Shops that handle flat work (panels, printed sheets, carriers) hold it down by suction, then float it off on air. They want one machine for both jobs, standing on the floor near the table and running whole shifts. The work must not be marked by oil, so both air streams have to be oil-free, and the blast must also be free of wear dust and not hot. Blast is still needed when the suction line is held at full vacuum.

The product is a dry rotary vane pump for vacuum and pressure, driven by a bought electric motor. The operator sets vacuum and pressure by hand while it runs. He also cleans the inlet filter every month, and has no tools.

It is a middle-priced machine. The maker is a small pump works with casting and machining skills. It cannot pay for permanent steel dies for large metal pieces, and one fitter builds each pump.

| Need | Target or limit |
|---|---|
| Yearly volume | 400 |
| Free air, ports open, 50 Hz | at least 22 m³/h |
| Vacuum and pressure, together | each settable from 0.1 to 0.5 bar off atmosphere |
| Blast air in a 40 °C room | at most 70 °C |
| Room air | 5 to 40 °C, dusty |
| Running time between openings of the chamber | at least 2,500 h |
| Size without cables | at most 660 x 420 x 360 mm |
| Mass | at most 65 kg |
| Air lines | G 1/2 (ISO 228) |
| Motor | 230 V, 1,500 W, 1,450 rpm; IEC 90 flange: 200 mm outside, 130 mm spigot, four M10 on 165 mm; shaft 24 x 50 mm, 8 mm key |
| Openings near moving parts | ISO 13857 |

**Design reasoning**

**What the brief comes down to**

The motor gives 1,500 W / 152 rad/s = 9.9 N m. I set the valves' upper limit at 0.6 bar each way, to leave room above the 0.5 bar asked. The worst difference across the rotor is then 1.2 bar, or 0.12 N/mm² x 90 x 132 mm = 1,430 N sideways. Nothing in the chamber may be oiled.

**One chamber for two jobs**

1. *One rotor serves both ports.* Two chambers end to end would keep suction and blast apart, but a second 132 mm chamber takes the 596 mm machine to 728 mm, over the 660 mm limit.
2. *A second inlet tops up each cell.* At 0.5 bar vacuum a cell holds half its free air, so the blast would halve. The main inlet is open from 20 to 115 degrees after the crown, the line where rotor and bore nearly touch. The second opens from 170 to 189 and admits filtered room air; the outlet is open from 271 to 340. The 55 degrees between the inlets exceed the 51.4 degrees of one cell, so a vane always parts the room air from the vacuum line.
3. *The motor drives in line, 1:1.* A belt drive with the motor alongside would add its 184 mm cowl to a 375 mm width, against 420 allowed.

**Rotor, vanes and gaps that run dry**

4. *A 90 mm rotor in a 100 mm bore, 132 mm long, with seven vanes.* The cells deliver an estimated 349 cm³ a turn. At 1,450 rpm that is 30 m³/h before leakage, so 22 m³/h needs 73% filling.
5. *Slots lie 22 mm off the axis.* Radial slots down to the same 20 mm core radius would be 25 mm deep. With a vane 10 mm out, 15 mm would be guided, and 6 mm after 9 mm of wear. The offset slots guide 25 mm when new and 16 mm when worn.
6. *Carbon vanes on a honed grey iron bore.* Carbon runs dry on iron. Rotation alone throws the vanes out, with about 20 N each. Two grooves in each slot let air in under the vane.
7. *The rotor is ductile iron, in one piece with its shaft.* The crown gap is 0.05 mm. With the rotor 80 K over the housing, iron grows 45 x 11e-6 x 80 = 0.04 mm in radius. Aluminium would grow 0.08 mm and touch.
8. *The outer bearing locates the rotor.* A shim sets 0.05 mm end gap there. The drive end has 0.15 mm, because the rotor grows 149 x 11e-6 x 80 = 0.13 mm that way. The drive bearing floats under a wave washer. Half of 1,430 N on a 6304 bearing (15.9 kN) gives (15,900/715)³ million turns, over 100,000 h.
9. *Two dowels place each end cover.* The covers carry the bearings, so the dowels hold the crown gap.

**Getting the heat out of the blast**

10. *The blast needs a cooler.* Ideal compression from 40 °C to 0.5 bar already gives 313 K x 1.5^0.286 = 351 K, or 78 °C.
11. *Two coils of 12 x 1 mm aluminium tube run in parallel round the fan housing.* At 22 m³/h and 0.5 bar, the hot air moves at about 32 m/s in each; a single coil would see 64 m/s. Cooling from 100 to 70 °C takes 7.3 g/s x 1 J/gK x 30 K = 220 W over 0.17 m² of tube.
12. *One fan cools pump and coils.* It is 196 mm across and sits between pump and motor. It draws air over the outer bearing boss and through ducts round the cylinder, then blows it through 30 slots onto the coils. The slots are cast 6 mm wide: they lie 22 mm from the fan, where 8 mm is the widest allowed, and sand castings vary by 1 mm or more. That costs some cooling, but the slots still open 180 cm², against less than 65 cm² in the ducts. The fan's hub is also half of the coupling: a rubber disc drives its three pins, at 29 mm radius, with 9,900 / 29 / 3 = 114 N each.

**Clean air, and settings made by hand**

13. *Paper cartridges filter both inlets and the blast.* The blast filter stands after the cooler and catches carbon dust. Four hand knobs hold the inlet filter's cover on a 2 mm soft rubber gasket, squeezed to 1.5 mm. With its filter out, the main inlet's 19 mm tube opens 72 mm from the vanes, and a hole that wide needs 120. So each filter holder has a 3 mm web with four 7 mm holes, on the pump side of its 12 mm side holes. At 25 m³/h the air passes the web at 45 m/s, which costs about 0.02 bar.
14. *Each port has a spring-loaded disc on a 12 mm seat.* The knob moves 5 mm between stops. At the tight end the 1.2 N/mm spring gives 6.4 N and the disc weighs 0.5 N; over 113 mm² that is 0.61 bar. At the loose end it is 0.08 bar. With the line shut, 22 m³/h at 0.1 bar (129 m/s) needs 47 mm², a 1.25 mm lift; that adds 1.5 N, or 0.13 bar. The vacuum valve's single 8 mm air hole costs another 0.09 bar (122 m/s). So the valves need a wider seat and a softer spring with more knob travel, and the vacuum valve a wider air hole, to be worked out; they grow taller. The knobs stand on top and turn by hand while the pump runs; a greased O-ring holds the setting.

**How the pieces are made at 400 a year**

- Pump housing and end covers: sand-cast grey iron. The housing needs a core for each hollow, draft, and stock on its fits; it is relieved before the bore is honed.
- Fan, fan housing, guide ring, filter box and its cover: sand-cast aluminium with 1 degree of draft or more. An 8 mm gauge must not enter any of the fan housing's air slots. Patterns and cores suit this volume without steel dies.
- Rotor: turned from bar, drilled, slotted through both ends, ground, balanced.
- Vanes: milled from plate and ground on both faces.
- Caps, motor coupling half, filter holders, valve bodies and valve discs: turned from bar.
- Manifold: milled from flat bar, with rounded inside corners.
- Coils: bent from soft tube, with straight ends to braze.
- Gaskets, pads, clamp bars, plates and blast cover: cut from sheet. Knobs and coupling disc: moulded. Valve springs: coiled from wire.
- Bought: motor, bearings, seals, cartridges, O-rings, pipe fittings, rubber feet and fasteners.

**Order of assembly**

1. Braze the coils into the manifold. Fit screw plug, blast filter holder and dowels to the housing.
2. Screw on the drive cover, press in its seal, and fit rotor and sealed bearing. Then slide in the vanes.
3. Fit the outer cover, seal, shim, bearing and cap, then the wave washer and inner cap.
4. Key on the fan; add coupling disc, cooler, fan housing and coil clamps.
5. Bolt on the motor with its coupling half, then the feet.
6. Fit filter box, cartridges, covers, guide ring, plates, valves and ports. Run in and test.

**Check against the brief**

| Target | Verdict |
|---|---|
| 400 a year | the processes above suit it; one fitter's hours per pump to be timed |
| 22 m³/h | to be tested; 25 expected at 83% filling |
| 0.1 to 0.5 bar each way | missed at the low end: first lift is 0.08 to 0.6 bar by calculation, but with the line shut the lowest setting gives about 0.2 bar of pressure and 0.3 bar of vacuum; rise at full flow to be tested |
| Blast at most 70 °C | not shown: 100 °C before the coils is a guess, and room air rushing into a half-empty cell adds heat; to be worked out, then tested |
| Room 5 to 40 °C, dusty | inlets filtered; hot running over whole shifts to be tested |
| 2,500 h between openings | to be tested; 9 mm of vane wear allowed |
| 660 x 420 x 360 mm | met: 596 x 375 x 319 mm with port bend and plug |
| 65 kg | met: 57 kg |
| G 1/2 lines, IEC 90 motor | fits met: G 1/2 tapped ports, 200 mm flange, 130 mm spigot, four M10 on 165 mm, 24 mm bore, 8 mm key; torque to be tested, an estimated 9 of 9.9 N m with both valves at 0.6 bar |
| ISO 13857 | met: the air slots, cast 6 mm wide and gauged to 8 mm at most, are 22 mm from the fan (20 needed, to be gauged too); the 7 mm holes in the inlet tubes are at least 28 mm from the vanes (20 needed even for slots that wide); the 16 mm intake gap is about 140 mm from the blades (120 needed) |
| Filter without tools | four hand knobs free the cover; the grip that squeezes its gasket to 1.5 mm is to be measured |
| Blast at full vacuum | second inlet tops up each cell; flow to be tested |
| No oil or wear dust in the blast | dry chamber and blast filter; dust to be tested |
| Middle price | not costed; due before release |

**Weak spots, accepted or open**

- With both valves at 0.6 bar the rotor takes an estimated 9 of 9.9 N m, at a vane friction of 0.2. That is a thin margin, and with the lines shut the pressures rise past 0.6 bar. The resized valves must cap them, or stop nearer 0.5 bar.
- The crown gap falls to about 0.01 mm at 80 K difference, and half the dowels' 0.02 mm play can close it, before any bearing play. That play must go or the gap must grow; then it is to be tested hot. A tighter gap would touch, and a wider one leaks more.
- The drive bearing cannot be greased in service, so it is sealed for life.
- The iron housing is heavy, but it gives the vanes a bore that needs no liner.
- The seal lands are ground but not hardened. Even at 2.3 m/s such seals need about 45 HRC, so the lands must be induction hardened.
- The bare coils carry air at about 100 °C and still need a guard.

**To do next**

The model that follows lacks four changes, which hold up its release: harden the seal lands, secure the crown gap, guard the coils, and resize both valves, then measure them with the lines shut.

design.py (build123d, millimetres) builds the pieces and their assembly, and ends with product, the parts list, where each made piece names the folder of its shop programs. Its other words: bodies: what moves as one, the first standing still; joins: how the copies of a body hold; joints: a tree, each at 0 in the pose drawn; holds_by: the pair that keeps a setting, or hand, or load; stops: copies that meet at the end of a range; followers: pushed along until they touch; springs: their two ends; cables: drawn only; order: each copy with the way it comes from, and how far; show: about six seconds of the product at work; yearly: how many are made in a year; spec: the ratings, loads, sizes and flows of such a product; harnesses: wires and cables with their ends, holds and runs, cut to length. Part 1 of 2:

FILE: design.py
"""Dry rotary vane pressure and vacuum pump: 25 m3/h at 1450 rpm, -0.6 and +0.6 bar."""
from math import cos, radians, sin, sqrt, tan

from build123d import *


# Pump sizes count from the shaft's axis at the outer end of the jacket; angles from the top toward the pressure side.
AXIS_H = 150
DRAFT = 1
SLOPE = tan(radians(DRAFT))
GASKET_SHEET, GASKET = 2, 1.5  # under the hand knobs: NBR of 40 Shore A, free and squeezed
FIBRE = 0.5  # hard gaskets of the screwed joints
G12, G34, PIPE_PITCH = 20.96, 26.44, 1.814  # ISO 228 G 1/2 and G 3/4
THREADS = {3: (0.5, 2.5), 6: (1, 5), 8: (1.25, 6.8), 10: (1.5, 8.5), 16: (1.5, 14.5), G12: (PIPE_PITCH, 19), G34: (PIPE_PITCH, 24.5)}  # pitch, tap drill
CLEAR = {6: 6.6, 8: 9, 10: 12}

# Pump chamber: seven cells draw 355 and deliver 349 cm3 a turn, 30 m3/h each way before leakage
# Degrees after the crown: inlet 20 to 115, second inlet 170 to 189, outlet 271 to 340; a vane or the crown always parts them
BORE, ROTOR_D, LENGTH = 100, 90, 132
CROWN_GAP, CROWN_ANGLE = 0.05, 35
OUTER_GAP, DRIVE_GAP = 0.05, 0.15  # cold; the rotor grows toward the drive end, and may run 80 K over the housing
OFFSET = (BORE - ROTOR_D) / 2 - CROWN_GAP
ROTOR_L, ROTOR_X = LENGTH - OUTER_GAP - DRIVE_GAP, DRIVE_GAP - LENGTH
VANES, SLOT, SLOT_OFFSET = 7, 4, 22
VANE_W, VANE_T, VANE_LAND, VANE_BEVEL = 38, 3.92, 0.8, 30
ROOT_VENT_D, ROOT_VENT_OFFSET, ROOT_VENT_DEPTH = 5, 20.5, 40  # grooves in each slot's leading wall let air under the vane

# Pump housing
JACKET_R, COLLAR_R, FLANGE_R, SPIGOT_R, SPIGOT_PLAY = 93.5, 100, 118.5, 114.5, 0.1
FLANGE_X, SEAM_X, SPIGOT_X, PAD_X, PAD_Y = -120, -129, -135, -115, -70
FACE_D, FIXTURE_ANGLES = 176, (-78, -102, 180, 150)  # the drive face, and holes that bolt the casting to its fixture
CHEST_Y, CHEST_TOP, CHEST_BOTTOM = 186, 60, -80  # the pressure box, cast on the far side
RAIL_W, RAIL_X, FOOT_Z, FRONT_FOOT_X, FRONT_FOOT_Y, REAR_FOOT_Y = 24, -30, -120, -45, (-45, 150), (-60, 80)  # four rubber feet, wider on the heavy side
DUCT_R, DUCTS, RIB, RIB_STEP, BOSS_R = (62, 87), ((-30, 90), (120, 200)), 6, 30, 7  # cooling ducts
INLET, INLET_Z, REFILL_Z, REFILL_D, REFILL_DEPTH = (56, 20), 19, -47, 16, 46  # main and second inlet, each in line with its filter
OUTLET, OUTLET_Z = (56, 24), -16
LEAD_W, LEAD_DEPTH, LEAD_ANGLE = 20, 4, 20  # recesses in the bore carry inlet and outlet this near to the crown
ROOM_X, HOT_ROOM_Y, CLEAN_ROOM_Y, WALL, ROOF = -100, (84, 121), (127, 180), 6, 12
MOUTH_Z, MOUTH_R = -23, 101.5  # both rooms open under the blast cover, below this height and outside this radius
POCKET, POCKET_Y, CROSS_X, CROSS_PLUG = (18, 22), 108, -114.5, 16  # a plugged cross hole leads from the damping room's pocket to the cooler
VALVE_X, PORT_X, SUCTION_Y, BLAST_Y = -85, -34, -120, 141
SPOT_Z, SEALING_RING = 59, (27.3, 31.9, 2)  # DIN 7603 ring under each valve
RING_SEAT = 32.25, SPOT_Z - SEALING_RING[2]  # centres that ring
TOP_PORTS = (VALVE_X, G34, [(38, SPOT_Z - 0.5), RING_SEAT]), (PORT_X, G12, [(27, SPOT_Z)])  # place, thread, spot faces and their heights
PLATE_L, PLATE_T, PLATE_CORNER, RATING_PLATE, MAKER_PLATE = 80, 0.5, 2, (-33, 37, 2), (-72, 26, 1)  # middle, width and rivets at each end
RIVET_D, RIVET_HOLE, RIVET_EDGE = 2, 2.4, 3.5

# End covers and caps, for 6304 bearings (ISO 15) and 30 x 40 x 7 shaft seals (DIN 3760)
COVER_D, COVER_T, COVER_H, COVER_SCREW_R, DOWEL_D, DOWEL_ANGLES = 142, 10, 36, 63, 6, (30, 210)
BEARING_BORE, BEARING_D, BEARING_W, BEARING_RING, BEARING_Z, BALL_D = 20, 52, 15, 30.2, 17, 9.5
SEAL_D, SEAL_W, SEAL_Z, SHAFT_HOLE, BOSS_FILLET = 40, 7, 3, 31, 1.5
DRAIN_ROOM, DRAIN_FLOOR, DRAIN_D, DRAIN_Z = 44, 11.5, 4, 14  # spent grease and leaked air leave downward between bearing and seal
BEARING_TOP = BEARING_Z + BEARING_W
FLOAT = 1  # the drive bearing stands off its cover's shoulder, so the wave washer loads both bearings through the shaft
DRIVE_Z, DRIVE_TOP = BEARING_Z + FLOAT, BEARING_TOP + FLOAT
SHIM = 0.5  # picked by the measured depth of the outer bearing in its cover, to give the outer gap
CAP_Z = COVER_H + 0.2  # the cap stands off the boss, so its spigot clamps the outer ring
INNER_CAP_T, INNER_CAP_BORE, WAVE_H = 6, 31, 1.5
CAP_D, CAP_END_D, CAP_L, CAP_SCREW_R, CAP_SEAT, CAP_ROOM = 85, 82, 38, 33, 23, (42, 12)
NIPPLE_WELL, NIPPLE_SEAT = 16, 31  # the grease nipple is sunk in the cap

# Shaft, fan and coupling; keys to DIN 6885
SHAFT_D, FAN_BORE, LIP_LEAD, SEAT_LEAD = 30, 18, (1.35, 3.5), (0.5, 1)  # lead-ins for seal lips (DIN 3760) and for seats: height, length
FAN_X, FAN_D, FAN_T, FAN_RECESS, BLADES, BLADE_T = -223, 196, 5, (26, 18), 9, 7
FAN_HUB, FAN_NOSE, BLADE_R, BLADE_H = (42, 46), 29, 77, (38, 84)
FAN_L = -LENGTH - DRIVE_TOP - FAN_X
SHAFT_ENDS = FAN_X + FAN_RECESS[1] + 0.5, BEARING_TOP - 0.5
FAN_KEY, MOTOR_KEY = (6, 6, 32, 3.5), (8, 7, 40, 4)  # width, height, length, depth in the shaft
FAN_KEY_X, KEY_PLAY = -184, 0.3
COUPLING_D, COUPLING_T, COUPLING_HUB, COUPLING_L, SET_SCREW_Z = 78, 14, 46, 40, 27
DISC_T, DISC_BORE, PIN_D, PIN_L, PIN_R = 12, 34, 10, 24, 29

# Fan housing, for an IEC 90 B5 flange: 200 outside, spigot 130, M10 on 165, shaft 24 x 50
MOTOR_X, MOTOR_FLANGE, MOTOR_SPIGOT, MOTOR_PCD, MOTOR_FLANGE_T, MOTOR_SHAFT = -276, 200, 130, 165, 10, (24, 50)
DRUM_R, DRUM_X, DRUM_WALL, DRUM_BACK = 118.5, -254, 7, 16
WINDOW, WINDOW_PITCH, WINDOW_ANGLES = (100, 6), 13.5, (-146, -79, -11, 56, 135)  # slots that keep fingers from the fan (ISO 13857)
TIE_R, TIE_ANGLES, TIE_X, LEG_D = 106, (-115, -65, 65, 115), -250, 28

# Cooler: two coils side by side
TUBE_D, TUBE_WALL, COIL_R, COIL_PITCH, COIL_TURNS, COIL_X = 12, 1, 129, 13.5, 3, (-140, -194.5)
COIL_ANGLES, TAIL_L, TAIL_R, TAIL_Y = (62, 126), 18, 30, 160  # where the tube leaves the coil for the manifold
COIL_SWEEP = 360 * COIL_TURNS - COIL_ANGLES[1] + COIL_ANGLES[0]
COIL_SPAN = COIL_PITCH * COIL_SWEEP / 360
HOT_Z, COOL_Z = ((COIL_R + TAIL_R) * cos(radians(a)) - s * (TAIL_R + TAIL_L * sin(radians(a))) for a, s in zip(COIL_ANGLES, (1, -1)))
MANIFOLD_X, MANIFOLD_Y, MANIFOLD_Z, MANIFOLD_H = (-248, SEAM_X), (150, 180), -10, 105
FORK, YOKE = 48, 14  # the cut-out for its screws
GALLERY_D, GALLERY_Y, GALLERY_L, SOCKET_D = 14, 168, (73, 111), 12.1
GALLERY_SEAL, SEAL_RECESS = 15, (19, 1.5)  # O-ring 15 x 2
CLAMP, CLAMP_T, CLAMP_X, CLAMP_ANGLES = (96, 20), 6, -190, (90, 180)  # two bars grip every turn between soft pads
COIL_PAD_T, SPACER, SUNK_HEAD = 4, (6.4, 12, 18), 13.44
CLAMP_SEAT, CLAMP_BOSS = COIL_R - SPACER[2] / 2, 14  # a milled rib on the drum, and the wall under its screw

# Air guide ring
RING_T, RING_L, RING_ROOT_R, RING_MOUTH_R, RING_WALL, RING_SCREW_R = 19.5, 47, 81, 74.5, 5, 87.5

# Filter box and covers
BOX_W, BOX_H, BOX_X, BOX_Z, BOX_Y, LID_T = 114, 143, -57, -10, -154, 14
BOX_BACK, BOX_FLOOR, BOX_CHAMFER = PAD_Y - FIBRE, 11, 9
PARTITION_Z, BREATHER_D = -17.5, 10
MAIN_FILTER, REFILL_FILTER, BLAST_FILTER = (56, 24, 80), (44, 24, 80), (44, 24, 105)  # outside, bore, length
FILTER_Y, BLAST_FILTER_Y, FILTER_SQUEEZE, LID_SEAT_PLAY = -79, 155, 1, 3
BLAST_SEAT, PASSAGE_X = FIBRE + FILTER_SQUEEZE - BLAST_FILTER[2], -124
HOLDER_D, HOLDER_BORE, HOLDER_L, HOLDER_SEAT, HOLDER_TAIL, HOLDER_FIT = 23.8, 19, 40, 22, 7, 0.05  # a pressed-in tube carries each cartridge
HOLDER_VENT, HOLDER_VENT_Z = 12, (14, 27)
GUARD_T, GUARD_HOLE, GUARD_HOLE_R = 3, 7, 5.8  # a drilled web in the tube keeps fingers from the vanes (ISO 13857)
BLAST_COVER_T, BLAST_COVER_CORNER = 6, (122, 54)
BLAST_WING = 68, -15  # the corner of its wing behind the guide ring
KNOB_D, KNOB_H, KNOB_FLUTES, KNOB_BOLT_Z, KNOB_BOSS = 30, 13, 10, 2, (13, 4)  # only the boss rubs on the cover

# Regulating valves, heights from the underside of the hexagon
VALVE_D, VALVE_PITCH, VALVE_AF, VALVE_HEX, VALVE_NECK, VALVE_THREAD = 36, 1.5, 32, 9, 31.5, (15, 29.5)
VALVE_TAIL, VALVE_TOP, VALVE_SPIGOT, VALVE_BORE, SEAT_D, SEAT_Z = 12, 44, 33.2, 26, 12, 18
STOP_ROOT, STOP_TOP, STOP_SCREW, STOP_Z = 29, 38, (3, 6), 11.5  # a screw in the knob runs in a groove above the thread and keeps the knob on
GROOVE_D, GROOVE_W, GROOVE_Z, RELIEF = 30, 2.65, 40, (23.5, 3.15)  # the O-ring clears the knob's thread; it is squeezed 13% and fitted with silicone grease
BYPASS_D, BYPASS_R, BYPASS_DEPTH, BYPASS_ANGLES, VENT_Z = 5, 10.25, 15, (60, 120, 180, 240, 300), 12
VENT_ROOT, VENT_DEPTH, VENT_ANGLES = 18, 7.5, range(0, 360, 45)
DISC_NOSE, DISC_H, DISC_CUP = (15, 5), 18, (13, 11)
CAP_KNOB_D, CAP_KNOB_Z, CAP_KNOB_H, CAP_KNOB_ROOF, CAP_KNOB_THREAD, CAP_KNOB_FLUTES = 44, 21.5, 27, 3, 14.5, 12
SPRING_D, SPRING_WIRE, SPRING_COILS, SPRING_FREE = 12, 1, 5.5, 24.3  # 1.2 N/mm: the disc lifts at 0.08 to 0.6 bar between the knob's stops
SPRING_Z = SEAT_Z + DISC_H - DISC_CUP[1]
SPRING_L = CAP_KNOB_Z + CAP_KNOB_H - CAP_KNOB_ROOF - SPRING_Z

NIPPLE_L, NIPPLE_IN, BEND_R, BEND_ANGLE, BEND_SOCKET, BEND_HEADING = 50, 10, 48, 45, 20, 100
CAN_D, CAN_X, CAN_Y, CAN_Z, CLIP_X = 36, (-464, -301), 125, 78, (-404, -348)
TERMINAL_X, TERMINAL_Y, TERMINAL_H = (-425, -330), 145, 90
GLAND_X, GLAND_Z = -440, 18


def around(r, angle):
    return r * sin(radians(angle)), r * cos(radians(angle))


def circle(r, angles):
    return [around(r, 90 - a) for a in angles]


BORE_AT = around(-OFFSET, CROWN_ANGLE)
COVER_SCREWS = [around(COVER_SCREW_R, a) for a in range(0, 360, 60)]
DOWELS = {way: [around(COVER_SCREW_R, -way * a) for a in DOWEL_ANGLES] for way in (1, -1)}
CAP_SCREWS = circle(CAP_SCREW_R, (0, 120, 240))
PINS = circle(PIN_R, (60, 180, 300))
RING_SCREWS = [around(RING_SCREW_R, a) for a in range(45, 360, 90)]
FIXTURE_HOLES = [around(TIE_R, a) for a in FIXTURE_ANGLES]
TIES = [around(TIE_R, a) for a in TIE_ANGLES]
MOTOR_STUDS = [around(MOTOR_PCD / 2, a) for a in range(45, 360, 90)]
GALLERIES = [(GALLERY_Y, HOT_Z), (GALLERY_Y, COOL_Z)]
SOCKETS = [p for x in COIL_X for p in ((x, HOT_Z), (x - COIL_SPAN, COOL_Z))]
MANIFOLD_SCREWS = [(sum(MANIFOLD_Y) / 2, z) for z in (0, -20)]
BLAST_SCREWS = [(130, -13), (178, -13), (178, -72), (124, -72), (76, -72)]
BOX_SCREWS = [(BOX_X + x, z) for x in (-38, 38) for z in (14, -50)]
KNOBS = [(BOX_X + x, z) for x in (-41.5, 41.5) for z in (32, -28)]
BREATHERS = [(BOX_X + x, SUCTION_Y) for x in (-30, 0, 30)]
FRONT_FEET, REAR_FEET = [(FRONT_FOOT_X, y) for y in FRONT_FOOT_Y], [(DRUM_X, y) for y in REAR_FOOT_Y]
CROSS_HOLE = CROSS_X, CHEST_Y - CROSS_X * SLOPE + 0.2, HOT_Z
ROOT_VENTS = [Plane(Rot(0, 0, 360 * k / VANES) * Pos(ROOT_VENT_DEPTH + 2, -ROOT_VENT_OFFSET, ROTOR_X + ROTOR_L * part) * Rot(0, -90, 0))
              for k in range(VANES) for part in (0.25, 0.75)]
X, Y, Z = Vector(1, 0, 0), Vector(0, 1, 0), Vector(0, 0, 1)
CLAMP_SEATS = [Plane((CLAMP_X, *around(CLAMP_SEAT, a)), x_dir=X, z_dir=(0, *around(1, a))) for a in CLAMP_ANGLES]


def at_x(x, places):
    return [(x, y, z) for y, z in places]


def at_y(y, places):
    return [(x, y, z) for x, z in places]


def at_z(z, places):
    return [(x, y, z) for x, y in places]


def section(*corners, plane=Plane.XZ):
    """A sketch through corners (u, v), or (u, v, radius) where they are rounded."""
    with BuildSketch(plane) as sketch:
        Polygon(*[c[:2] for c in corners], align=None)
        for u, v, r in (c for c in corners if len(c) > 2):
            fillet(sketch.vertices().sort_by_distance((u, v, 0))[0], r)
    return sketch.sketch


def rods(places, way, d, length, mode=Mode.ADD):
    add([Solid.make_cylinder(d / 2, length, Plane(p, z_dir=way)) for p in places], mode=mode)


def holes(places, way, d, depth):
    rods(places, way, d, depth, Mode.SUBTRACT)


def drilled(places, way, d, depth):
    """Holes that end in the drill's point."""
    holes(places, way, d, depth)
    add([Solid.make_cone(d / 2, 0, 0.3 * d, Plane(Vector(p) + way * depth, z_dir=way)) for p in places], mode=Mode.SUBTRACT)


def tapped(places, way, d, depth):
    """Threaded holes, drilled three pitches deeper."""
    pitch, drill = THREADS[d]
    holes(places, way, d, depth)
    holes(places, way, drill, depth + 3 * pitch)


def top_ports(y, depth):
    for x, thread, spots in TOP_PORTS:
        for d, z in spots:
            holes([(x, y, z)], Z, d, 7)
        tapped([(x, y, z)], -Z, thread, depth)


def keyway_top(bore, key):
    return bore / 2 + key[1] - key[3] + KEY_PLAY


def keyed_bore(bore, key):
    with BuildSketch() as sketch:
        Circle(bore / 2)
        Rectangle(keyway_top(bore, key), key[0], align=(Align.MIN, Align.CENTER))
    return sketch.sketch


def key_seat(d, key, z):
    return Location(Plane((d / 2 - key[3], 0, z), x_dir=Z, z_dir=X))


def plate_seat(x, width, _):
    """A plate's inner radius, and its place on top of the drafted jacket."""
    r = JACKET_R - x * SLOPE
    return r + width / 2 * SLOPE, Pos(x, 0, r) * Rot(0, DRAFT, 0)


def rivet_seats(x, width, count):
    r = plate_seat(x, width, count)[0]
    angle = (PLATE_L / 2 - RIVET_EDGE) / radians(r + PLATE_T / 2)
    return [Pos(u * (width / 2 - RIVET_EDGE), 0, -r) * Rot(v * angle, 0, 0) * Pos(0, 0, r + PLATE_T) for u in range(1 - count, count, 2) for v in (-1, 1)]


RIVETS = [Plane(plate_seat(*plate)[1] * seat) for plate in (RATING_PLATE, MAKER_PLATE) for seat in rivet_seats(*plate)]


def housing_outline():
    """Jacket and pressure box at the outer end."""
    with BuildSketch(Plane.YZ) as sketch:
        Circle(JACKET_R)
        add(section((0, CHEST_BOTTOM), (CHEST_Y, CHEST_BOTTOM, 6), (CHEST_Y, CHEST_TOP, 6), (0, CHEST_TOP), plane=Plane.XY))
        fillet(sketch.vertices().filter_by(lambda v: abs(Vector(v).length - JACKET_R) < 0.01), 12)
    return sketch.sketch


def housing_body(stock=0):
    with BuildPart() as body:
        extrude(housing_outline(), -SPIGOT_X, dir=-X, taper=-DRAFT)
        with BuildSketch(Plane.YZ.offset(RAIL_X)), Locations([(y, FOOT_Z - 1.6) for y in FRONT_FOOT_Y]):
            RectangleRounded(RAIL_W, 60, 1.5, align=(Align.CENTER, Align.MIN))
        extrude(amount=RAIL_X - SPIGOT_X, dir=-X, taper=-DRAFT)
        fillet(body.edges(Select.NEW).filter_by(lambda e: e.length > 100), 6)
        if stock:
            extrude(housing_outline(), stock, dir=X, taper=DRAFT)
        split(bisect_by=Plane((0, PAD_Y - 3, 0), z_dir=(-SLOPE, 1, 0)))
        revolve(section((SPIGOT_X, 0), (SPIGOT_X, FLANGE_R + 0.2), (FLANGE_X, FLANGE_R - 0.2, 2), (FLANGE_X, COLLAR_R),
                        (FLANGE_X + 3, COLLAR_R - 1, 1.5), (FLANGE_X + 3, 0)), Axis.X)
    return body.part


def cooling_ducts(stock):
    with BuildPart() as ducts:
        with BuildSketch(Plane.YZ.offset(stock)) as sketch:
            for a, b in DUCTS:
                Polygon((0, 0), around(200, b), around(200, a), align=None)
            Circle(DUCT_R[1], mode=Mode.INTERSECT)
            Circle(DUCT_R[0], mode=Mode.SUBTRACT)
            with PolarLocations(DUCT_R[1], 360 // RIB_STEP):
                Rectangle(DUCT_R[1], RIB, mode=Mode.SUBTRACT)
            with Locations(circle(COVER_SCREW_R, range(0, 360, RIB_STEP)) + RING_SCREWS):
                Circle(BOSS_R, mode=Mode.SUBTRACT)
            fillet(sketch.vertices(), 3)
        extrude(amount=stock - SPIGOT_X, dir=-X)
    return ducts.part


def cylinder_room(stock):
    """The bore with its inlet, its outlet, and their recesses toward the crown."""
    y, z = around(ROTOR_D / 2, CROWN_ANGLE - LEAD_ANGLE)[0], around(ROTOR_D / 2, CROWN_ANGLE + LEAD_ANGLE)[1]
    with BuildPart() as room:
        rods([(stock, *BORE_AT)], -X, BORE - 2 * stock, stock - SPIGOT_X)
        with BuildSketch(Plane.XZ), Locations((BOX_X, INLET_Z)):
            RectangleRounded(*INLET, 6)
        extrude(amount=JACKET_R)
        with BuildSketch(Plane.XZ), Locations((-LENGTH / 2, OUTLET_Z)):
            RectangleRounded(*OUTLET, 6)
        extrude(amount=HOT_ROOM_Y[1] - WALL, dir=Y)
        with BuildSketch(Plane.YZ.offset(-LENGTH / 2)):
            with Locations((y, INLET_Z)):
                Rectangle(BORE, BORE, align=(Align.MAX, Align.MIN))
            with Locations((0, OUTLET_Z)):
                Rectangle(BORE, z - OUTLET_Z, align=Align.MIN)
            with Locations(BORE_AT):
                Circle(BORE / 2 + LEAD_DEPTH, mode=Mode.INTERSECT)
        extrude(amount=LEAD_W / 2, both=True)
    return room.part


def chest_section(sides, top, r):
    """A room of the pressure box, outside the radius r and clear of the cover's screws."""
    with BuildSketch() as sketch:
        with Locations((sides[0], top)):
            Rectangle(sides[1] - sides[0], top - CHEST_BOTTOM - WALL, align=(Align.MIN, Align.MAX))
        Circle(r, mode=Mode.SUBTRACT)
        with Locations(BLAST_SCREWS):
            Circle(BOSS_R, mode=Mode.SUBTRACT)
    return Face(sketch.wire().offset_2d(-4).offset_2d(4))


def chest_room(sides, top, stock):
    with BuildPart() as room:
        extrude(Plane.YZ.offset(ROOM_X) * chest_section(sides, top, JACKET_R), -ROOM_X - WALL, dir=X)
        fillet(room.faces().sort_by(Axis.X)[0].edges(), 2.5)
        extrude(Plane.YZ.offset(-WALL) * chest_section(sides, MOUTH_Z, MOUTH_R), WALL + stock, dir=X)
    return room.part


def damping_room(stock):
    with BuildPart() as room:
        with BuildSketch(Plane.YZ.offset(ROOM_X)), Locations((POCKET_Y, HOT_Z - 3)):
            RectangleRounded(*POCKET, 5)
        extrude(amount=SEAM_X + WALL - ROOM_X)
        fillet(room.faces().sort_by(Axis.X)[0].edges(), 2.5)
        add(chest_room(HOT_ROOM_Y, CHEST_TOP - WALL, stock))
    return room.part


def housing_rooms(stock=0):
    """The cored hollows: cylinder, damping room, the blast filter's room, and the cooling ducts."""
    damping = damping_room(stock)
    return [cylinder_room(stock) - damping, damping, chest_room(CLEAN_ROOM_Y, CHEST_TOP - ROOF, stock), *cooling_ducts(stock).solids()]


def make_pump_housing():
    with BuildPart() as housing:
        add(housing_body())
        add(housing_rooms(), mode=Mode.SUBTRACT)
        split(bisect_by=Plane.XY.offset(FOOT_Z))
        with Locations((PAD_X, PAD_Y, 0)):
            Box(LENGTH, JACKET_R, 2 * JACKET_R, align=(Align.MIN, Align.MAX, Align.CENTER), mode=Mode.SUBTRACT)
        with BuildSketch(Plane.YZ.offset(SEAM_X)):
            Circle(2 * CHEST_Y)
            Circle(SPIGOT_R - SPIGOT_PLAY / 2, mode=Mode.SUBTRACT)
        extrude(amount=SPIGOT_X - SEAM_X, mode=Mode.SUBTRACT)
        holes([(SPIGOT_X, 0, 0)], X, FACE_D, -LENGTH - SPIGOT_X)
        holes(at_x(SPIGOT_X, FIXTURE_HOLES), X, CLEAR[6], FLANGE_X - SPIGOT_X)
        holes([(BOX_X, PAD_Y, REFILL_Z)], Y, REFILL_D, REFILL_DEPTH)
        tapped(at_y(PAD_Y, BOX_SCREWS), Y, 6, 11)
        for x, way in ((0, 1), (-LENGTH, -1)):
            tapped(at_x(x, COVER_SCREWS), -way * X, 6, 12)
            holes(at_x(x, DOWELS[way]), -way * X, DOWEL_D, 12)
        tapped(at_x(0, RING_SCREWS + BLAST_SCREWS), -X, 6, 13)
        tapped(at_x(SPIGOT_X, TIES), X, 8, 18)
        tapped(at_x(SEAM_X, MANIFOLD_SCREWS), X, 8, 18)
        holes(at_x(SEAM_X, GALLERIES), X, GALLERY_D, 18)
        holes([CROSS_HOLE], -Y, THREADS[CROSS_PLUG][1], CROSS_HOLE[1] - POCKET_Y)
        holes([CROSS_HOLE], -Y, CROSS_PLUG, 11)
        holes([(BLAST_SEAT, BLAST_FILTER_Y, COOL_Z)], X, BLAST_FILTER[0] + 1, -BLAST_SEAT)
        holes([(BLAST_SEAT, BLAST_FILTER_Y, COOL_Z)], -X, HOLDER_SEAT, HOLDER_TAIL + 2)
        holes([(BLAST_SEAT, BLAST_FILTER_Y, COOL_Z)], -X, HOLDER_SEAT - 0.25, BLAST_SEAT - PASSAGE_X)
        top_ports(BLAST_Y, ROOF + 6)
        tapped(at_z(FOOT_Z, FRONT_FEET), Z, 8, 15)
        for rivet in RIVETS:
            holes([rivet.origin], -rivet.z_dir, RIVET_D, 5)
    return housing.part


# Bearing seat, drained room and seal seat, each seat with its lead-in
COVER_BORE = [(BEARING_D / 2 + 0.5, COVER_H), (BEARING_D / 2, COVER_H - 0.8), (BEARING_D / 2, BEARING_Z), (DRAIN_ROOM / 2, BEARING_Z), (DRAIN_ROOM / 2, DRAIN_FLOOR),
              (SEAL_D / 2 + 0.4, DRAIN_FLOOR), (SEAL_D / 2, SEAL_Z + SEAL_W), (SEAL_D / 2, SEAL_Z), (SHAFT_HOLE / 2, SEAL_Z)]


def make_end_cover():
    with BuildPart() as cover:
        revolve(section((SHAFT_HOLE / 2, 0), (COVER_D / 2, 0), (COVER_D / 2, COVER_T), (CAP_D / 2, COVER_T, BOSS_FILLET), (CAP_D / 2, COVER_H), *COVER_BORE))
        holes([(0, 0, DRAIN_Z)], -X, DRAIN_D, CAP_D)
        holes(at_z(0, circle(COVER_SCREW_R, range(0, 360, 60))), Z, CLEAR[6], COVER_T)
        holes(at_z(0, circle(COVER_SCREW_R, DOWEL_ANGLES)), Z, DOWEL_D + 0.02, COVER_T)
        holes(at_z(0, circle(COVER_SCREW_R, (90, 270))), Z, 6, COVER_T)  # jacking threads
        tapped(at_z(COVER_H, CAP_SCREWS), -Z, 6, 14)
    return cover.part


def make_bearing_cap():
    spigot, (room_d, room_h) = BEARING_TOP - CAP_Z, CAP_ROOM
    with BuildPart() as cap:
        revolve(section((0, room_h), (room_d / 2, room_h), (room_d / 2, spigot), (BEARING_D / 2 - 0.1, spigot), (BEARING_D / 2 - 0.1, 0),
                        (CAP_D / 2, 0), (CAP_END_D / 2, CAP_L, 2), (0, CAP_L)))
        holes(at_z(0, CAP_SCREWS), Z, CLEAR[6], CAP_SEAT)
        holes(at_z(CAP_SEAT, CAP_SCREWS), Z, 11, CAP_L)
        holes([(0, 0, 0)], Z, THREADS[6][1], CAP_L)
        holes([(0, 0, NIPPLE_SEAT)], Z, NIPPLE_WELL, CAP_L)
        holes([(0, 0, NIPPLE_SEAT)], -Z, 6, 8)
    return cap.part


def make_inner_cap():
    spigot = DRIVE_TOP + WAVE_H - COVER_H
    with BuildPart() as cap:
        rods([(0, 0, 0)], Z, CAP_D, INNER_CAP_T)
        rods([(0, 0, 0)], -Z, BEARING_D - 0.2, -spigot)
        Hole(INNER_CAP_BORE / 2)
        holes(at_z(0, CAP_SCREWS), Z, CLEAR[6], INNER_CAP_T)
    return cap.part


# From each tip inward: fan seat, bearing seat and seal land; diameter, where it begins, lead-in
DRIVE_STEPS = [(FAN_BORE - 0.02, SHAFT_ENDS[0], SEAT_LEAD), (BEARING_BORE + 0.01, 0.5 - LENGTH - DRIVE_TOP, SEAT_LEAD), (SHAFT_D - 0.05, -LENGTH - DRIVE_Z, LIP_LEAD)]
OUTER_STEPS = [(BEARING_BORE + 0.01, SHAFT_ENDS[1], SEAT_LEAD), (SHAFT_D - 0.05, BEARING_Z - SHIM, LIP_LEAD)]


def journal(steps, face, way):
    """The outline of one end of the rotor, from its tip to the rim of its face."""
    points, r = [], 0
    for d, z, (rise, run) in steps:
        points += [(r, z), (d / 2 - rise, z), (d / 2, z - way * run)]
        r = d / 2
    return points + [(r, face), (ROTOR_D / 2, face)]


JOURNALS = journal(DRIVE_STEPS, ROTOR_X, -1), journal(OUTER_STEPS, -OUTER_GAP, 1)


def make_rotor():
    """Rotor and shaft are one piece, so that barrel, faces, shoulders and seats are ground true to each other."""
    with BuildPart() as rotor:
        revolve(section(*JOURNALS[0], *JOURNALS[1][::-1]))
        for vent in ROOT_VENTS:
            drilled([vent.origin], vent.z_dir, ROOT_VENT_D, ROOT_VENT_DEPTH)
        with BuildSketch(), PolarLocations(0, VANES), Locations((0, -SLOT_OFFSET)):
            Rectangle(ROTOR_D, SLOT, align=(Align.MIN, Align.CENTER))
        extrude(amount=-LENGTH, mode=Mode.SUBTRACT)
        add(key_seat(FAN_BORE, FAN_KEY, FAN_KEY_X) * make_key(*FAN_KEY), mode=Mode.SUBTRACT)
        for z, way in zip(SHAFT_ENDS, (Z, -Z)):
            tapped([(0, 0, z)], way, 8, 17)
    return rotor.part


VANE_TIP = [(VANE_W - (VANE_T - VANE_LAND) * tan(radians(VANE_BEVEL)), -VANE_T / 2), (VANE_W, VANE_T / 2 - VANE_LAND), (VANE_W, VANE_T / 2)]


def make_vane():
    with BuildPart() as vane:
        extrude(section((0, VANE_T / 2), (0, -VANE_T / 2), *VANE_TIP, plane=Plane.XY), ROTOR_L)
    return vane.part


def vane_out(angle):
    """How far the vane stands off its slot's floor when its tip lies on the bore."""
    u, v = -OFFSET * cos(radians(angle + CROWN_ANGLE)), OFFSET * sin(radians(angle + CROWN_ANGLE))
    return min(u + sqrt((BORE / 2) ** 2 - (y - SLOT_OFFSET - v) ** 2) - x for x, y in VANE_TIP)


def fan_body(stock=0):
    (hub_d, hub_h), boss_h = FAN_HUB, COUPLING_T + 6
    with BuildPart() as blade:
        extrude(section((0, 0), (FAN_D / 2 - 1, 0), (FAN_D / 2 - 3, BLADE_H[1], 4), (BLADE_R, BLADE_H[1], 4), (BLADE_R - 2, BLADE_H[0], 6), (0, BLADE_H[0])), BLADE_T, both=True)
        lean = 100 * SLOPE
        extrude(section((-BLADE_T / 2, 0), (BLADE_T / 2, 0), (BLADE_T / 2 - lean, 100), (lean - BLADE_T / 2, 100), plane=Plane.YZ), FAN_D, mode=Mode.INTERSECT)
    with BuildPart() as body:
        revolve(section((0, -stock), (FAN_D / 2 + 0.04 * stock, -stock), (FAN_D / 2 - 0.2, FAN_T), (COUPLING_D / 2 + 1, FAN_T, 4), (COUPLING_D / 2, boss_h, 3),
                        (hub_d / 2 + 1, boss_h, 4), (hub_d / 2, hub_h), (hub_d / 2 - 0.4, FAN_L + stock), (0, FAN_L + stock)))
        with PolarLocations(0, BLADES):
            add(blade.part)
    return body.part


def make_fan():
    with BuildPart() as fan:
        add(fan_body())
        with BuildSketch(Plane.XY.offset(FAN_HUB[1])):
            Circle(FAN_HUB[0])
            Circle(FAN_NOSE / 2, mode=Mode.SUBTRACT)
        extrude(amount=FAN_L, mode=Mode.SUBTRACT)
        extrude(keyed_bore(FAN_BORE, FAN_KEY), FAN_L, mode=Mode.SUBTRACT)
        holes([(0, 0, 0)], Z, *FAN_RECESS)
        holes(at_z(0, [(-x, y) for x, y in PINS]), Z, PIN_D, COUPLING_T + 1)
    return fan.part


def make_coupling_half():
    with BuildPart() as half:
        revolve(section((0, 0), (COUPLING_D / 2, 0), (COUPLING_D / 2, COUPLING_T), (COUPLING_HUB / 2, COUPLING_T), (COUPLING_HUB / 2, COUPLING_L, 1), (0, COUPLING_L)))
        extrude(keyed_bore(MOTOR_SHAFT[0], MOTOR_KEY), COUPLING_L, mode=Mode.SUBTRACT)
        holes(at_z(0, PINS), Z, PIN_D, COUPLING_T)
        holes([(0, 0, SET_SCREW_Z)], X, 6, COUPLING_HUB)
    return half.part


def make_coupling_disc():
    with BuildPart() as disc:
        with BuildSketch():
            Circle(COUPLING_D / 2 + 2)
            Circle(DISC_BORE / 2, mode=Mode.SUBTRACT)
            with PolarLocations(PIN_R, 2 * len(PINS)):
                Circle(PIN_D / 2 - 0.1, mode=Mode.SUBTRACT)
        extrude(amount=DISC_T)
    return disc.part


def drum_body(stock=0):
    rear = DRUM_R + (SEAM_X - DRUM_X) * SLOPE
    with BuildPart() as body:
        revolve(section((SEAM_X + stock, 0), (SEAM_X + stock, DRUM_R - stock * SLOPE), (DRUM_X, rear), (DRUM_X - 4, rear - 0.2, 4),
                        (MOTOR_X + 6, MOTOR_FLANGE / 2 + 0.2, 4), (MOTOR_X - stock, MOTOR_FLANGE / 2 - stock / 30), (MOTOR_X - stock, 0)), Axis.X)
        rods(at_z(FOOT_Z - stock, REAR_FEET), Z, LEG_D, 60)
        for angle in CLAMP_ANGLES:
            with BuildSketch(Plane.YZ.offset(DRUM_X)), Locations(around(CLAMP_SEAT, angle)):
                RectangleRounded(CLAMP[1] + 7, 10, 3, rotation=-angle)
            extrude(amount=SEAM_X + stock - DRUM_X, taper=DRAFT)
    return body.part


def drum_room(stock=0):
    """The cored inside with its air slots, less the bosses of the tie screws and the coil clamps."""
    r, floor = DRUM_R - DRUM_WALL, MOTOR_X + DRUM_BACK
    with BuildPart() as room:
        revolve(section((SEAM_X + stock, 0), (SEAM_X + stock, r), (DRUM_X + 2, r + 2, 5), (floor, MOTOR_FLANGE / 2, 5),
                        (floor, MOTOR_SPIGOT / 2 - stock), (MOTOR_X - stock, MOTOR_SPIGOT / 2 - stock), (MOTOR_X - stock, 0)), Axis.X)
        holes(at_x(floor, TIES), X, 24, TIE_X + 10 - floor)
        for seat in CLAMP_SEATS:
            holes([seat.origin], -seat.z_dir, 2 * BOSS_R + 2, CLAMP_BOSS)
        with BuildSketch(*[Plane((x - COIL_SPAN / 2, 0, 0), x_dir=X, z_dir=(0, *around(1, a))) for x in COIL_X for a in WINDOW_ANGLES]):
            with GridLocations(WINDOW_PITCH, 0, COIL_TURNS, 1):
                RectangleRounded(WINDOW[1], WINDOW[0], 2.5)
        extrude(amount=COIL_R)
    return room.part


def make_fan_housing():
    with BuildPart() as drum:
        add(drum_body())
        add(drum_room(), mode=Mode.SUBTRACT)
        holes([(SEAM_X, 0, 0)], -X, 2 * SPIGOT_R, SEAM_X - SPIGOT_X + 0.5)
        holes(at_x(TIE_X, TIES), X, CLEAR[8], 12)
        holes(at_x(TIE_X, TIES), -X, 15, TIE_X - MOTOR_X)
        holes(at_x(MOTOR_X, MOTOR_STUDS), X, 10, DRUM_BACK)
        tapped(at_z(FOOT_Z, REAR_FEET), Z, 8, 15)
        for seat in CLAMP_SEATS:
            with BuildSketch(seat):
                Rectangle(2 * (CLAMP_X - MOTOR_X), 2 * CLAMP[1])
            extrude(amount=DRUM_WALL, mode=Mode.SUBTRACT)
            holes([seat.origin], -seat.z_dir, 6, CLAMP_BOSS)
    return drum.part


def coil_tail(end):
    """Off the coil along its tangent, then bent outward into a socket: the hot end is 0, the cool end 1."""
    angle = COIL_ANGLES[end]
    start, heading = Vector(-end * COIL_SPAN, *around(COIL_R, angle)), Vector(0, *around(1, angle + 90 - 180 * end))
    knee = start + heading * TAIL_L
    out = knee + (heading + Y) * TAIL_R * tan(radians(heading.get_angle(Y) / 2))
    return [Edge.make_line(start, knee), Edge.make_tangent_arc(knee, heading, out), Edge.make_line(out, (out.X, TAIL_Y, out.Z))]


def make_coil():
    hot, cool = Wire(coil_tail(0)), Wire(coil_tail(1))
    turns = Plane((0, 0, 0), x_dir=hot @ 0, z_dir=-X) * Edge.make_helix(COIL_PITCH, COIL_SPAN, COIL_R, lefthand=True)
    with BuildPart() as coil:
        for tail, path in ((hot, hot), (hot, turns), (cool, cool)):
            with BuildSketch(Plane(tail @ 0, x_dir=X, z_dir=tail % 0)):
                Circle(TUBE_D / 2)
                Circle(TUBE_D / 2 - TUBE_WALL, mode=Mode.SUBTRACT)
            sweep(path=path, is_frenet=path is turns)
    return coil.part


def clamp_strip(hole, thickness):
    with BuildPart() as strip:
        with BuildSketch():
            RectangleRounded(*CLAMP, 3)
            Circle(hole / 2, mode=Mode.SUBTRACT)
        extrude(amount=thickness)
    return strip.part


def make_coil_pad():
    return clamp_strip(SPACER[1] + 0.2, COIL_PAD_T)


def make_coil_clamp():
    with BuildPart() as bar:
        add(clamp_strip(CLEAR[6], CLAMP_T))
        with Locations((0, 0, CLAMP_T)):
            CounterSinkHole(CLEAR[6] / 2, SUNK_HEAD / 2, counter_sink_angle=90)
    return bar.part


def manifold_outline():
    with BuildSketch() as sketch, Locations((sum(MANIFOLD_Y) / 2, MANIFOLD_Z)):
        Rectangle(MANIFOLD_Y[1] - MANIFOLD_Y[0], MANIFOLD_H)
    return sketch.sketch


def manifold_fork(y):
    with BuildSketch(Plane.XZ.offset(-y)) as sketch, Locations((MANIFOLD_X[1] - YOKE, MANIFOLD_Z)):
        RectangleRounded(MANIFOLD_X[1] - MANIFOLD_X[0], FORK, 6.5, align=(Align.MAX, Align.CENTER))
    return sketch.sketch


def make_manifold():
    (back, face), (near, far) = MANIFOLD_X, MANIFOLD_Y
    with BuildPart() as manifold:
        extrude(Plane.YZ.offset(back) * manifold_outline(), face - back)
        extrude(manifold_fork(far), far - near, mode=Mode.SUBTRACT)
        for place, length in zip(at_x(face, GALLERIES), GALLERY_L):
            holes([place], -X, GALLERY_D, length)
        holes(at_x(face, GALLERIES), -X, *SEAL_RECESS)
        holes(at_y(near, SOCKETS), Y, SOCKET_D, TAIL_Y - near)
        holes(at_y(near, SOCKETS), Y, TUBE_D - 2 * TUBE_WALL, GALLERY_Y - near)
        holes(at_x(face, MANIFOLD_SCREWS), -X, CLEAR[8], YOKE)
    return manifold.part


def ring_body(stock=0):
    inner, under = JACKET_R - RING_WALL - 1, RING_T - RING_WALL + 1
    with BuildPart() as body:
        revolve(section((inner + stock / 20, -stock), (JACKET_R + stock / 40, -stock), (JACKET_R - 0.5, RING_T + 1.5, 3), (RING_ROOT_R, RING_T + 1.5, 4), (RING_MOUTH_R, RING_L, 1.5),
                        (RING_MOUTH_R - RING_WALL, RING_L), (RING_ROOT_R - RING_WALL + 1, under, 4), (inner - 0.8, under, 3)))
        with BuildSketch(Plane.XY.offset(RING_T - 2)), PolarLocations(RING_SCREW_R - 1, len(RING_SCREWS), 45):
            RectangleRounded(12, 16, 4)
        extrude(amount=2 - RING_T - stock, taper=DRAFT)
    return body.part


def make_guide_ring():
    with BuildPart() as ring:
        add(ring_body())
        holes(at_z(0, RING_SCREWS), Z, CLEAR[6], RING_T)
        holes(at_z(RING_T, RING_SCREWS), Z, 13, RING_L)
    return ring.part


def box_outline(y):
    with BuildSketch(Plane.XZ.offset(-y)) as sketch, Locations((BOX_X, BOX_Z)):
        RectangleRounded(BOX_W, BOX_H, 4)
    return sketch.sketch


def box_rooms():
    """Mouths of the vacuum room above and the second inlet's room below, with the lugs for the knobs."""
    top, low = BOX_Z + BOX_H / 2 - ROOF, BOX_Z - BOX_H / 2 + WALL
    with BuildSketch() as sketch:
        with Locations((BOX_X, (top + low) / 2)):
            Rectangle(BOX_W - 2 * WALL, top - low)
        with Locations((BOX_X, PARTITION_Z)):
            Rectangle(BOX_W, WALL, mode=Mode.SUBTRACT)
        with Locations([(x + (x - BOX_X) / 10, z) for x, z in KNOBS]):
            Rectangle(22, 15, mode=Mode.SUBTRACT)
        fillet(sketch.vertices(), 4)
    return sketch.sketch


def box_body(stock=0):
    with BuildPart() as body:
        extrude(box_outline(BOX_Y - stock), BOX_BACK - BOX_Y + 2 * stock, dir=Y, taper=DRAFT)
        low = BOX_Z - BOX_H / 2 + (BOX_BACK - BOX_Y) * SLOPE
        split(bisect_by=Plane((0, BOX_BACK - BOX_CHAMFER, low), z_dir=Z - Y))
        extrude(Plane.XZ.offset(stock - BOX_Y) * box_rooms(), BOX_BACK - BOX_FLOOR - BOX_Y + stock, dir=Y, taper=DRAFT, mode=Mode.SUBTRACT)
        fillet(body.faces().filter_by(Axis.Y).group_by(Axis.Y)[1].edges(), 2.5)
    return body.part


def make_filter_box():
    floor = BOX_BACK - BOX_FLOOR
    with BuildPart() as box:
        add(box_body())
        for z, (d, *_) in ((INLET_Z, MAIN_FILTER), (REFILL_Z, REFILL_FILTER)):
            holes([(BOX_X, FILTER_Y, z)], -Y, d + 1, FILTER_Y - BOX_Y)
            holes([(BOX_X, floor, z)], Y, HOLDER_SEAT, BOX_FLOOR)
        holes(at_y(floor, BOX_SCREWS), Y, 12, FILTER_Y - floor)
        holes(at_y(floor, BOX_SCREWS), Y, CLEAR[6], BOX_FLOOR)
        tapped(at_y(BOX_Y, KNOBS), Y, 6, 18)
        top_ports(SUCTION_Y, ROOF + 4)
        holes(at_z(BOX_Z - BOX_H / 2, BREATHERS), Z, BREATHER_D, 2 * WALL)
    return box.part


HOLDER_NOSE = [(HOLDER_D / 2 - 1, HOLDER_L), (HOLDER_D / 2, HOLDER_L - 3), (HOLDER_D / 2, 0)]
HOLDER_FOOT = [(HOLDER_SEAT / 2 - 0.25, -HOLDER_TAIL), ((HOLDER_SEAT + HOLDER_FIT) / 2, 0.8 - HOLDER_TAIL), ((HOLDER_SEAT + HOLDER_FIT) / 2, 0)]


def make_filter_holder():
    with BuildPart() as holder:
        revolve(section((HOLDER_BORE / 2, -HOLDER_TAIL), *HOLDER_FOOT, *HOLDER_NOSE[::-1], (HOLDER_BORE / 2, HOLDER_L)))
        rods([(0, 0, 0)], Z, HOLDER_BORE + 1, GUARD_T)
        holes(at_z(0, circle(GUARD_HOLE_R, range(45, 360, 90))), Z, GUARD_HOLE, GUARD_T)
        for z, way in zip(HOLDER_VENT_Z, (X, Y)):
            holes([Z * z - way * HOLDER_D], way, HOLDER_VENT, 2 * HOLDER_D)
    return holder.part


def lid_body(stock=0):
    with BuildPart() as body:
        extrude(box_outline(BOX_Y - GASKET + stock), LID_T + stock, dir=-Y, taper=DRAFT)
        fillet(body.faces().sort_by(Axis.Y)[0].edges(), 2)
    return body.part


def make_filter_cover():
    face = BOX_Y - GASKET
    with BuildPart() as lid:
        add(lid_body())
        for z, (d, _, length) in ((INLET_Z, MAIN_FILTER), (REFILL_Z, REFILL_FILTER)):
            holes([(BOX_X, face, z)], -Y, d + LID_SEAT_PLAY, face - FILTER_Y + length - FILTER_SQUEEZE)
        holes(at_y(face, KNOBS), -Y, CLEAR[6], LID_T)
    return lid.part


def make_cover_gasket():
    with BuildPart() as gasket:
        with BuildSketch():
            with Locations((BOX_X, BOX_Z)):
                RectangleRounded(BOX_W - 1, BOX_H - 1, 3.5)
            add(box_rooms(), mode=Mode.SUBTRACT)
        extrude(amount=GASKET_SHEET)
        holes(at_z(0, KNOBS), Z, CLEAR[6], GASKET_SHEET)
    return gasket.part


def make_box_gasket():
    with BuildPart() as gasket:
        with BuildSketch():
            with Locations((BOX_X, -2)):
                RectangleRounded(BOX_W - 4, 2 * CHEST_TOP + 3, 3)
            with Locations((BOX_X, INLET_Z)):
                RectangleRounded(*INLET, 6, mode=Mode.SUBTRACT)
        extrude(amount=FIBRE)
        holes([(BOX_X, REFILL_Z, 0)], Z, HOLDER_BORE, FIBRE)
        holes(at_z(0, BOX_SCREWS), Z, CLEAR[6], FIBRE)
    return gasket.part


def make_blast_cover(thickness=BLAST_COVER_T):
    (y, top), (wing_y, wing_z) = BLAST_COVER_CORNER, BLAST_WING
    with BuildPart() as cover:
        with BuildSketch() as sketch:
            Polygon((wing_y, CHEST_BOTTOM), (CHEST_Y, CHEST_BOTTOM), (CHEST_Y, top), (y, top), (y, wing_z), (wing_y, wing_z), align=None)
            Circle(JACKET_R + 1.5, mode=Mode.SUBTRACT)
            fillet(sketch.vertices(), 6)
        extrude(amount=thickness)
        holes(at_z(0, BLAST_SCREWS), Z, CLEAR[6], thickness)
    return cover.part


def make_blast_gasket():
    with BuildPart() as gasket:
        add(make_blast_cover(FIBRE))
        for sides in (HOT_ROOM_Y, CLEAN_ROOM_Y):
            extrude(chest_section(sides, MOUTH_Z, MOUTH_R), FIBRE, dir=Z, mode=Mode.SUBTRACT)
    return gasket.part


def make_plate(x, width, count):
    r = plate_seat(x, width, count)[0]
    angle = PLATE_L / radians(r + PLATE_T / 2)
    with BuildPart() as plate:
        with BuildSketch(Pos(0, 0, -r) * Rot(-angle / 2, 0, 0) * Plane.XZ.location), Locations((0, r + PLATE_T / 2)):
            Rectangle(width, PLATE_T)
        revolve(axis=Axis((0, 0, -r), X), revolution_arc=angle)
        fillet(plate.edges().sort_by(SortBy.LENGTH)[:4], PLATE_CORNER)
        with Locations(rivet_seats(x, width, count)):
            Hole(RIVET_HOLE / 2, 2)
    return plate.part


def make_maker_plate():
    return make_plate(*MAKER_PLATE)


def make_rating_plate():
    return make_plate(*RATING_PLATE)


def valve_body():
    """What both valve bodies share: G 3/4 tail, hexagon, thread, stop groove and O-ring groove for the knob, and the disc's guide."""
    r, (low, high), (relief_d, relief_w) = VALVE_D / 2, VALVE_THREAD, RELIEF
    with BuildPart() as body:
        revolve(section((0, -VALVE_TAIL), (G34 / 2 - 1.2, -VALVE_TAIL), (G34 / 2, 1.2 - VALVE_TAIL), (G34 / 2, -relief_w), (relief_d / 2, -relief_w), (relief_d / 2, 0),
                        (r, 0), (r, VALVE_HEX), (VALVE_NECK / 2, VALVE_HEX), (VALVE_NECK / 2, low), (r, low), (r, high - 1), (r - 1, high),
                        (STOP_ROOT / 2, high), (STOP_ROOT / 2, STOP_TOP), (VALVE_SPIGOT / 2, STOP_TOP),
                        (VALVE_SPIGOT / 2, GROOVE_Z), (GROOVE_D / 2, GROOVE_Z), (GROOVE_D / 2, GROOVE_Z + GROOVE_W), (VALVE_SPIGOT / 2, GROOVE_Z + GROOVE_W),
                        (VALVE_SPIGOT / 2, VALVE_TOP), (VALVE_BORE / 2, VALVE_TOP), (VALVE_BORE / 2, SEAT_Z), (0, SEAT_Z)))
        with BuildSketch():
            Circle(VALVE_D)
            RegularPolygon(VALVE_AF / 2, 6, major_radius=False, rotation=30, mode=Mode.SUBTRACT)
        extrude(amount=VALVE_HEX, mode=Mode.SUBTRACT)
    return body.part


def bypass_holes(angles, depth):
    drilled(at_z(SEAT_Z, circle(BYPASS_R, angles)), -Z, BYPASS_D, depth)


def make_vacuum_valve_body():
    """Room air comes in from the side under the disc, and goes down five holes into the box."""
    with BuildPart() as body:
        add(valve_body())
        holes([(0, 0, SEAT_Z)], -Z, SEAT_D, 11)
        holes([(0, 0, VENT_Z)], X, 8, VALVE_D)
        holes([(0, 0, -VALVE_TAIL)], Z, 20, VALVE_TAIL + 5)
        bypass_holes(BYPASS_ANGLES, BYPASS_DEPTH)
    return body.part


def make_pressure_valve_body():
    """Surplus air comes up under the disc, and leaves by eight holes into a groove round the neck."""
    with BuildPart() as body:
        add(valve_body())
        Hole(SEAT_D / 2)
        add(Pos(0, 0, VALVE_HEX) * make_ring(VENT_ROOT, VALVE_D, GROOVE_W), mode=Mode.SUBTRACT)
        bypass_holes(VENT_ANGLES, VENT_DEPTH)
    return body.part


def make_valve_disc():
    (nose_d, nose_h), (cup_d, cup_h), r = DISC_NOSE, DISC_CUP, VALVE_BORE / 2 - 0.15
    with BuildPart() as disc:
        revolve(section((0, 0), (nose_d / 2, 0), (nose_d / 2, nose_h), (r, nose_h), (r, DISC_H), (cup_d / 2, DISC_H), (cup_d / 2, DISC_H - cup_h), (0, DISC_H - cup_h)))
        holes([(BYPASS_R, 0, nose_h)], Z, 2, DISC_H)  # vents the spring's room
    return disc.part


def fluted(d, height, flutes, flute_r, depth, edge):
    with BuildPart() as grip:
        revolve(section((0, 0), (d / 2, 0), (d / 2 - 2 * height * SLOPE, height, edge), (0, height)))
        with PolarLocations(d / 2 + flute_r - depth, flutes, 180 / flutes):
            Cone(flute_r, flute_r + 2 * height * SLOPE, height, align=(Align.CENTER, Align.CENTER, Align.MIN), mode=Mode.SUBTRACT)
    return grip.part


def knob_moulding():
    roof, bore = CAP_KNOB_H - CAP_KNOB_ROOF, VALVE_SPIGOT / 2 + 0.1
    with BuildPart() as knob:
        add(fluted(CAP_KNOB_D, CAP_KNOB_H, CAP_KNOB_FLUTES, 8, 1.2, 1.5))
        revolve(section((0, 0), (VALVE_D / 2, 0), (VALVE_D / 2, CAP_KNOB_THREAD), (bore + 0.45, CAP_KNOB_THREAD), (bore + 0.08, CAP_KNOB_THREAD + 1), (bore, roof),
                        (4.8, roof), (4.6, roof - 3), (3.2, roof - 3), (3, roof), (0, roof)), mode=Mode.SUBTRACT)
        holes([(0, 0, CAP_KNOB_H)], -Z, 33, 0.5)
    return knob.part


def make_valve_knob():
    with BuildPart() as knob:
        add(knob_moulding())
        holes([(0, 0, STOP_Z)], X, STOP_SCREW[0], CAP_KNOB_D)
    return knob.part


def make_cover_knob():
    with BuildPart() as knob:
        add(fluted(KNOB_D, KNOB_H, KNOB_FLUTES, 3, 1, 1.5))
        Cone(KNOB_BOSS[0] / 2, KNOB_BOSS[0] / 2 + 1, KNOB_BOSS[1], align=(Align.CENTER, Align.CENTER, Align.MAX))
        add(Pos(0, 0, KNOB_BOLT_Z) * make_knob_bolt(), mode=Mode.SUBTRACT)
    return knob.part


def make_ring(bore, d, height):
    with BuildPart() as ring:
        rods([(0, 0, 0)], Z, d, height)
        Hole(bore / 2)
    return ring.part


def make_valve_spring():
    return make_ring(SPRING_D - 2 * SPRING_WIRE, SPRING_D, SPRING_L)


# Bought parts
def hexagon(af, z=0):
    with BuildSketch(Plane.XY.offset(z)) as sketch:
        RegularPolygon(af / 2, 6, major_radius=False)
    return sketch.sketch


def make_pin(d, length, way=Z, edge=0.6):
    with BuildPart() as pin:
        rods([(0, 0, 0)], way, d, length)
        chamfer(pin.edges().filter_by(GeomType.CIRCLE), edge)
    return pin.part


def make_socket_screw(d, length, button=False):
    head, height, key = (10.5, 3.3, 4) if button else {6: (10, 6, 5), 8: (13, 8, 6)}[d]
    with BuildPart() as screw:
        revolve(section((0, -length), (d / 2, -length), (d / 2, 0), (head / 2, 0), (head / 2, height, 2.8 if button else 0.6), (0, height)))
        extrude(hexagon(key, height), -0.55 * height, mode=Mode.SUBTRACT)
    return screw.part


def make_hex_bolt(d, length):
    af, height = {6: (10, 4), 8: (13, 5.3)}[d]
    with BuildPart() as bolt:
        extrude(hexagon(af), height)
        rods([(0, 0, 0)], -Z, d, length)
    return bolt.part


def make_knob_bolt():
    return make_hex_bolt(6, 35)


def make_set_screw(d, length):
    with BuildPart() as screw:
        add(make_pin(d, length, -Z, min(0.1 * d, 1)))
        extrude(hexagon(d / 2), -0.4 * length, mode=Mode.SUBTRACT)
    return screw.part

def make_clamp_screw():
    with BuildPart() as screw:
        revolve(section((0, -35), (3, -35), (3, 3 - SUNK_HEAD / 2), (SUNK_HEAD / 2, 0), (0, 0)))
        extrude(hexagon(4), -2.5, mode=Mode.SUBTRACT)
    return screw.part


def make_nut():
    with BuildPart() as nut:
        extrude(hexagon(16), 8.4)
        Hole(5)
    return nut.part


def make_key(width, height, length, _):
    with BuildPart() as key:
        with BuildSketch():
            SlotOverall(length, width)
        extrude(amount=height)
    return key.part


def make_rivet():
    with BuildPart() as rivet:
        revolve(section((0, -4), (RIVET_D / 2, -4), (RIVET_D / 2, 0), (1.8, 0), (1.8, 1.3, 1.2), (0, 1.3)))
    return rivet.part


def make_sealed_ring(inner):
    with BuildPart() as ring:
        add(make_ring(BEARING_BORE, BEARING_RING, BEARING_W) if inner else make_ring(BEARING_RING + 0.1, BEARING_D, BEARING_W))
        with Locations((0, 0, BEARING_W / 2)):
            Torus((BEARING_BORE + BEARING_D) / 4, BALL_D / 2 + (0 if inner else 0.02), mode=Mode.ADD if inner else Mode.SUBTRACT)
    return ring.part


def make_o_ring(bore):
    with BuildPart() as ring:
        Torus(bore / 2 + 1, 1)
    return ring.part


def make_grease_nipple():
    with BuildPart() as nipple:
        revolve(section((0, -5.5), (3, -5.5), (3, 3), (2.2, 5), (3.4, 7.5, 1.5), (2, 10), (0, 10)))
        extrude(hexagon(7), 3)
        holes([(0, 0, 10)], -Z, 2, 1)
    return nipple.part
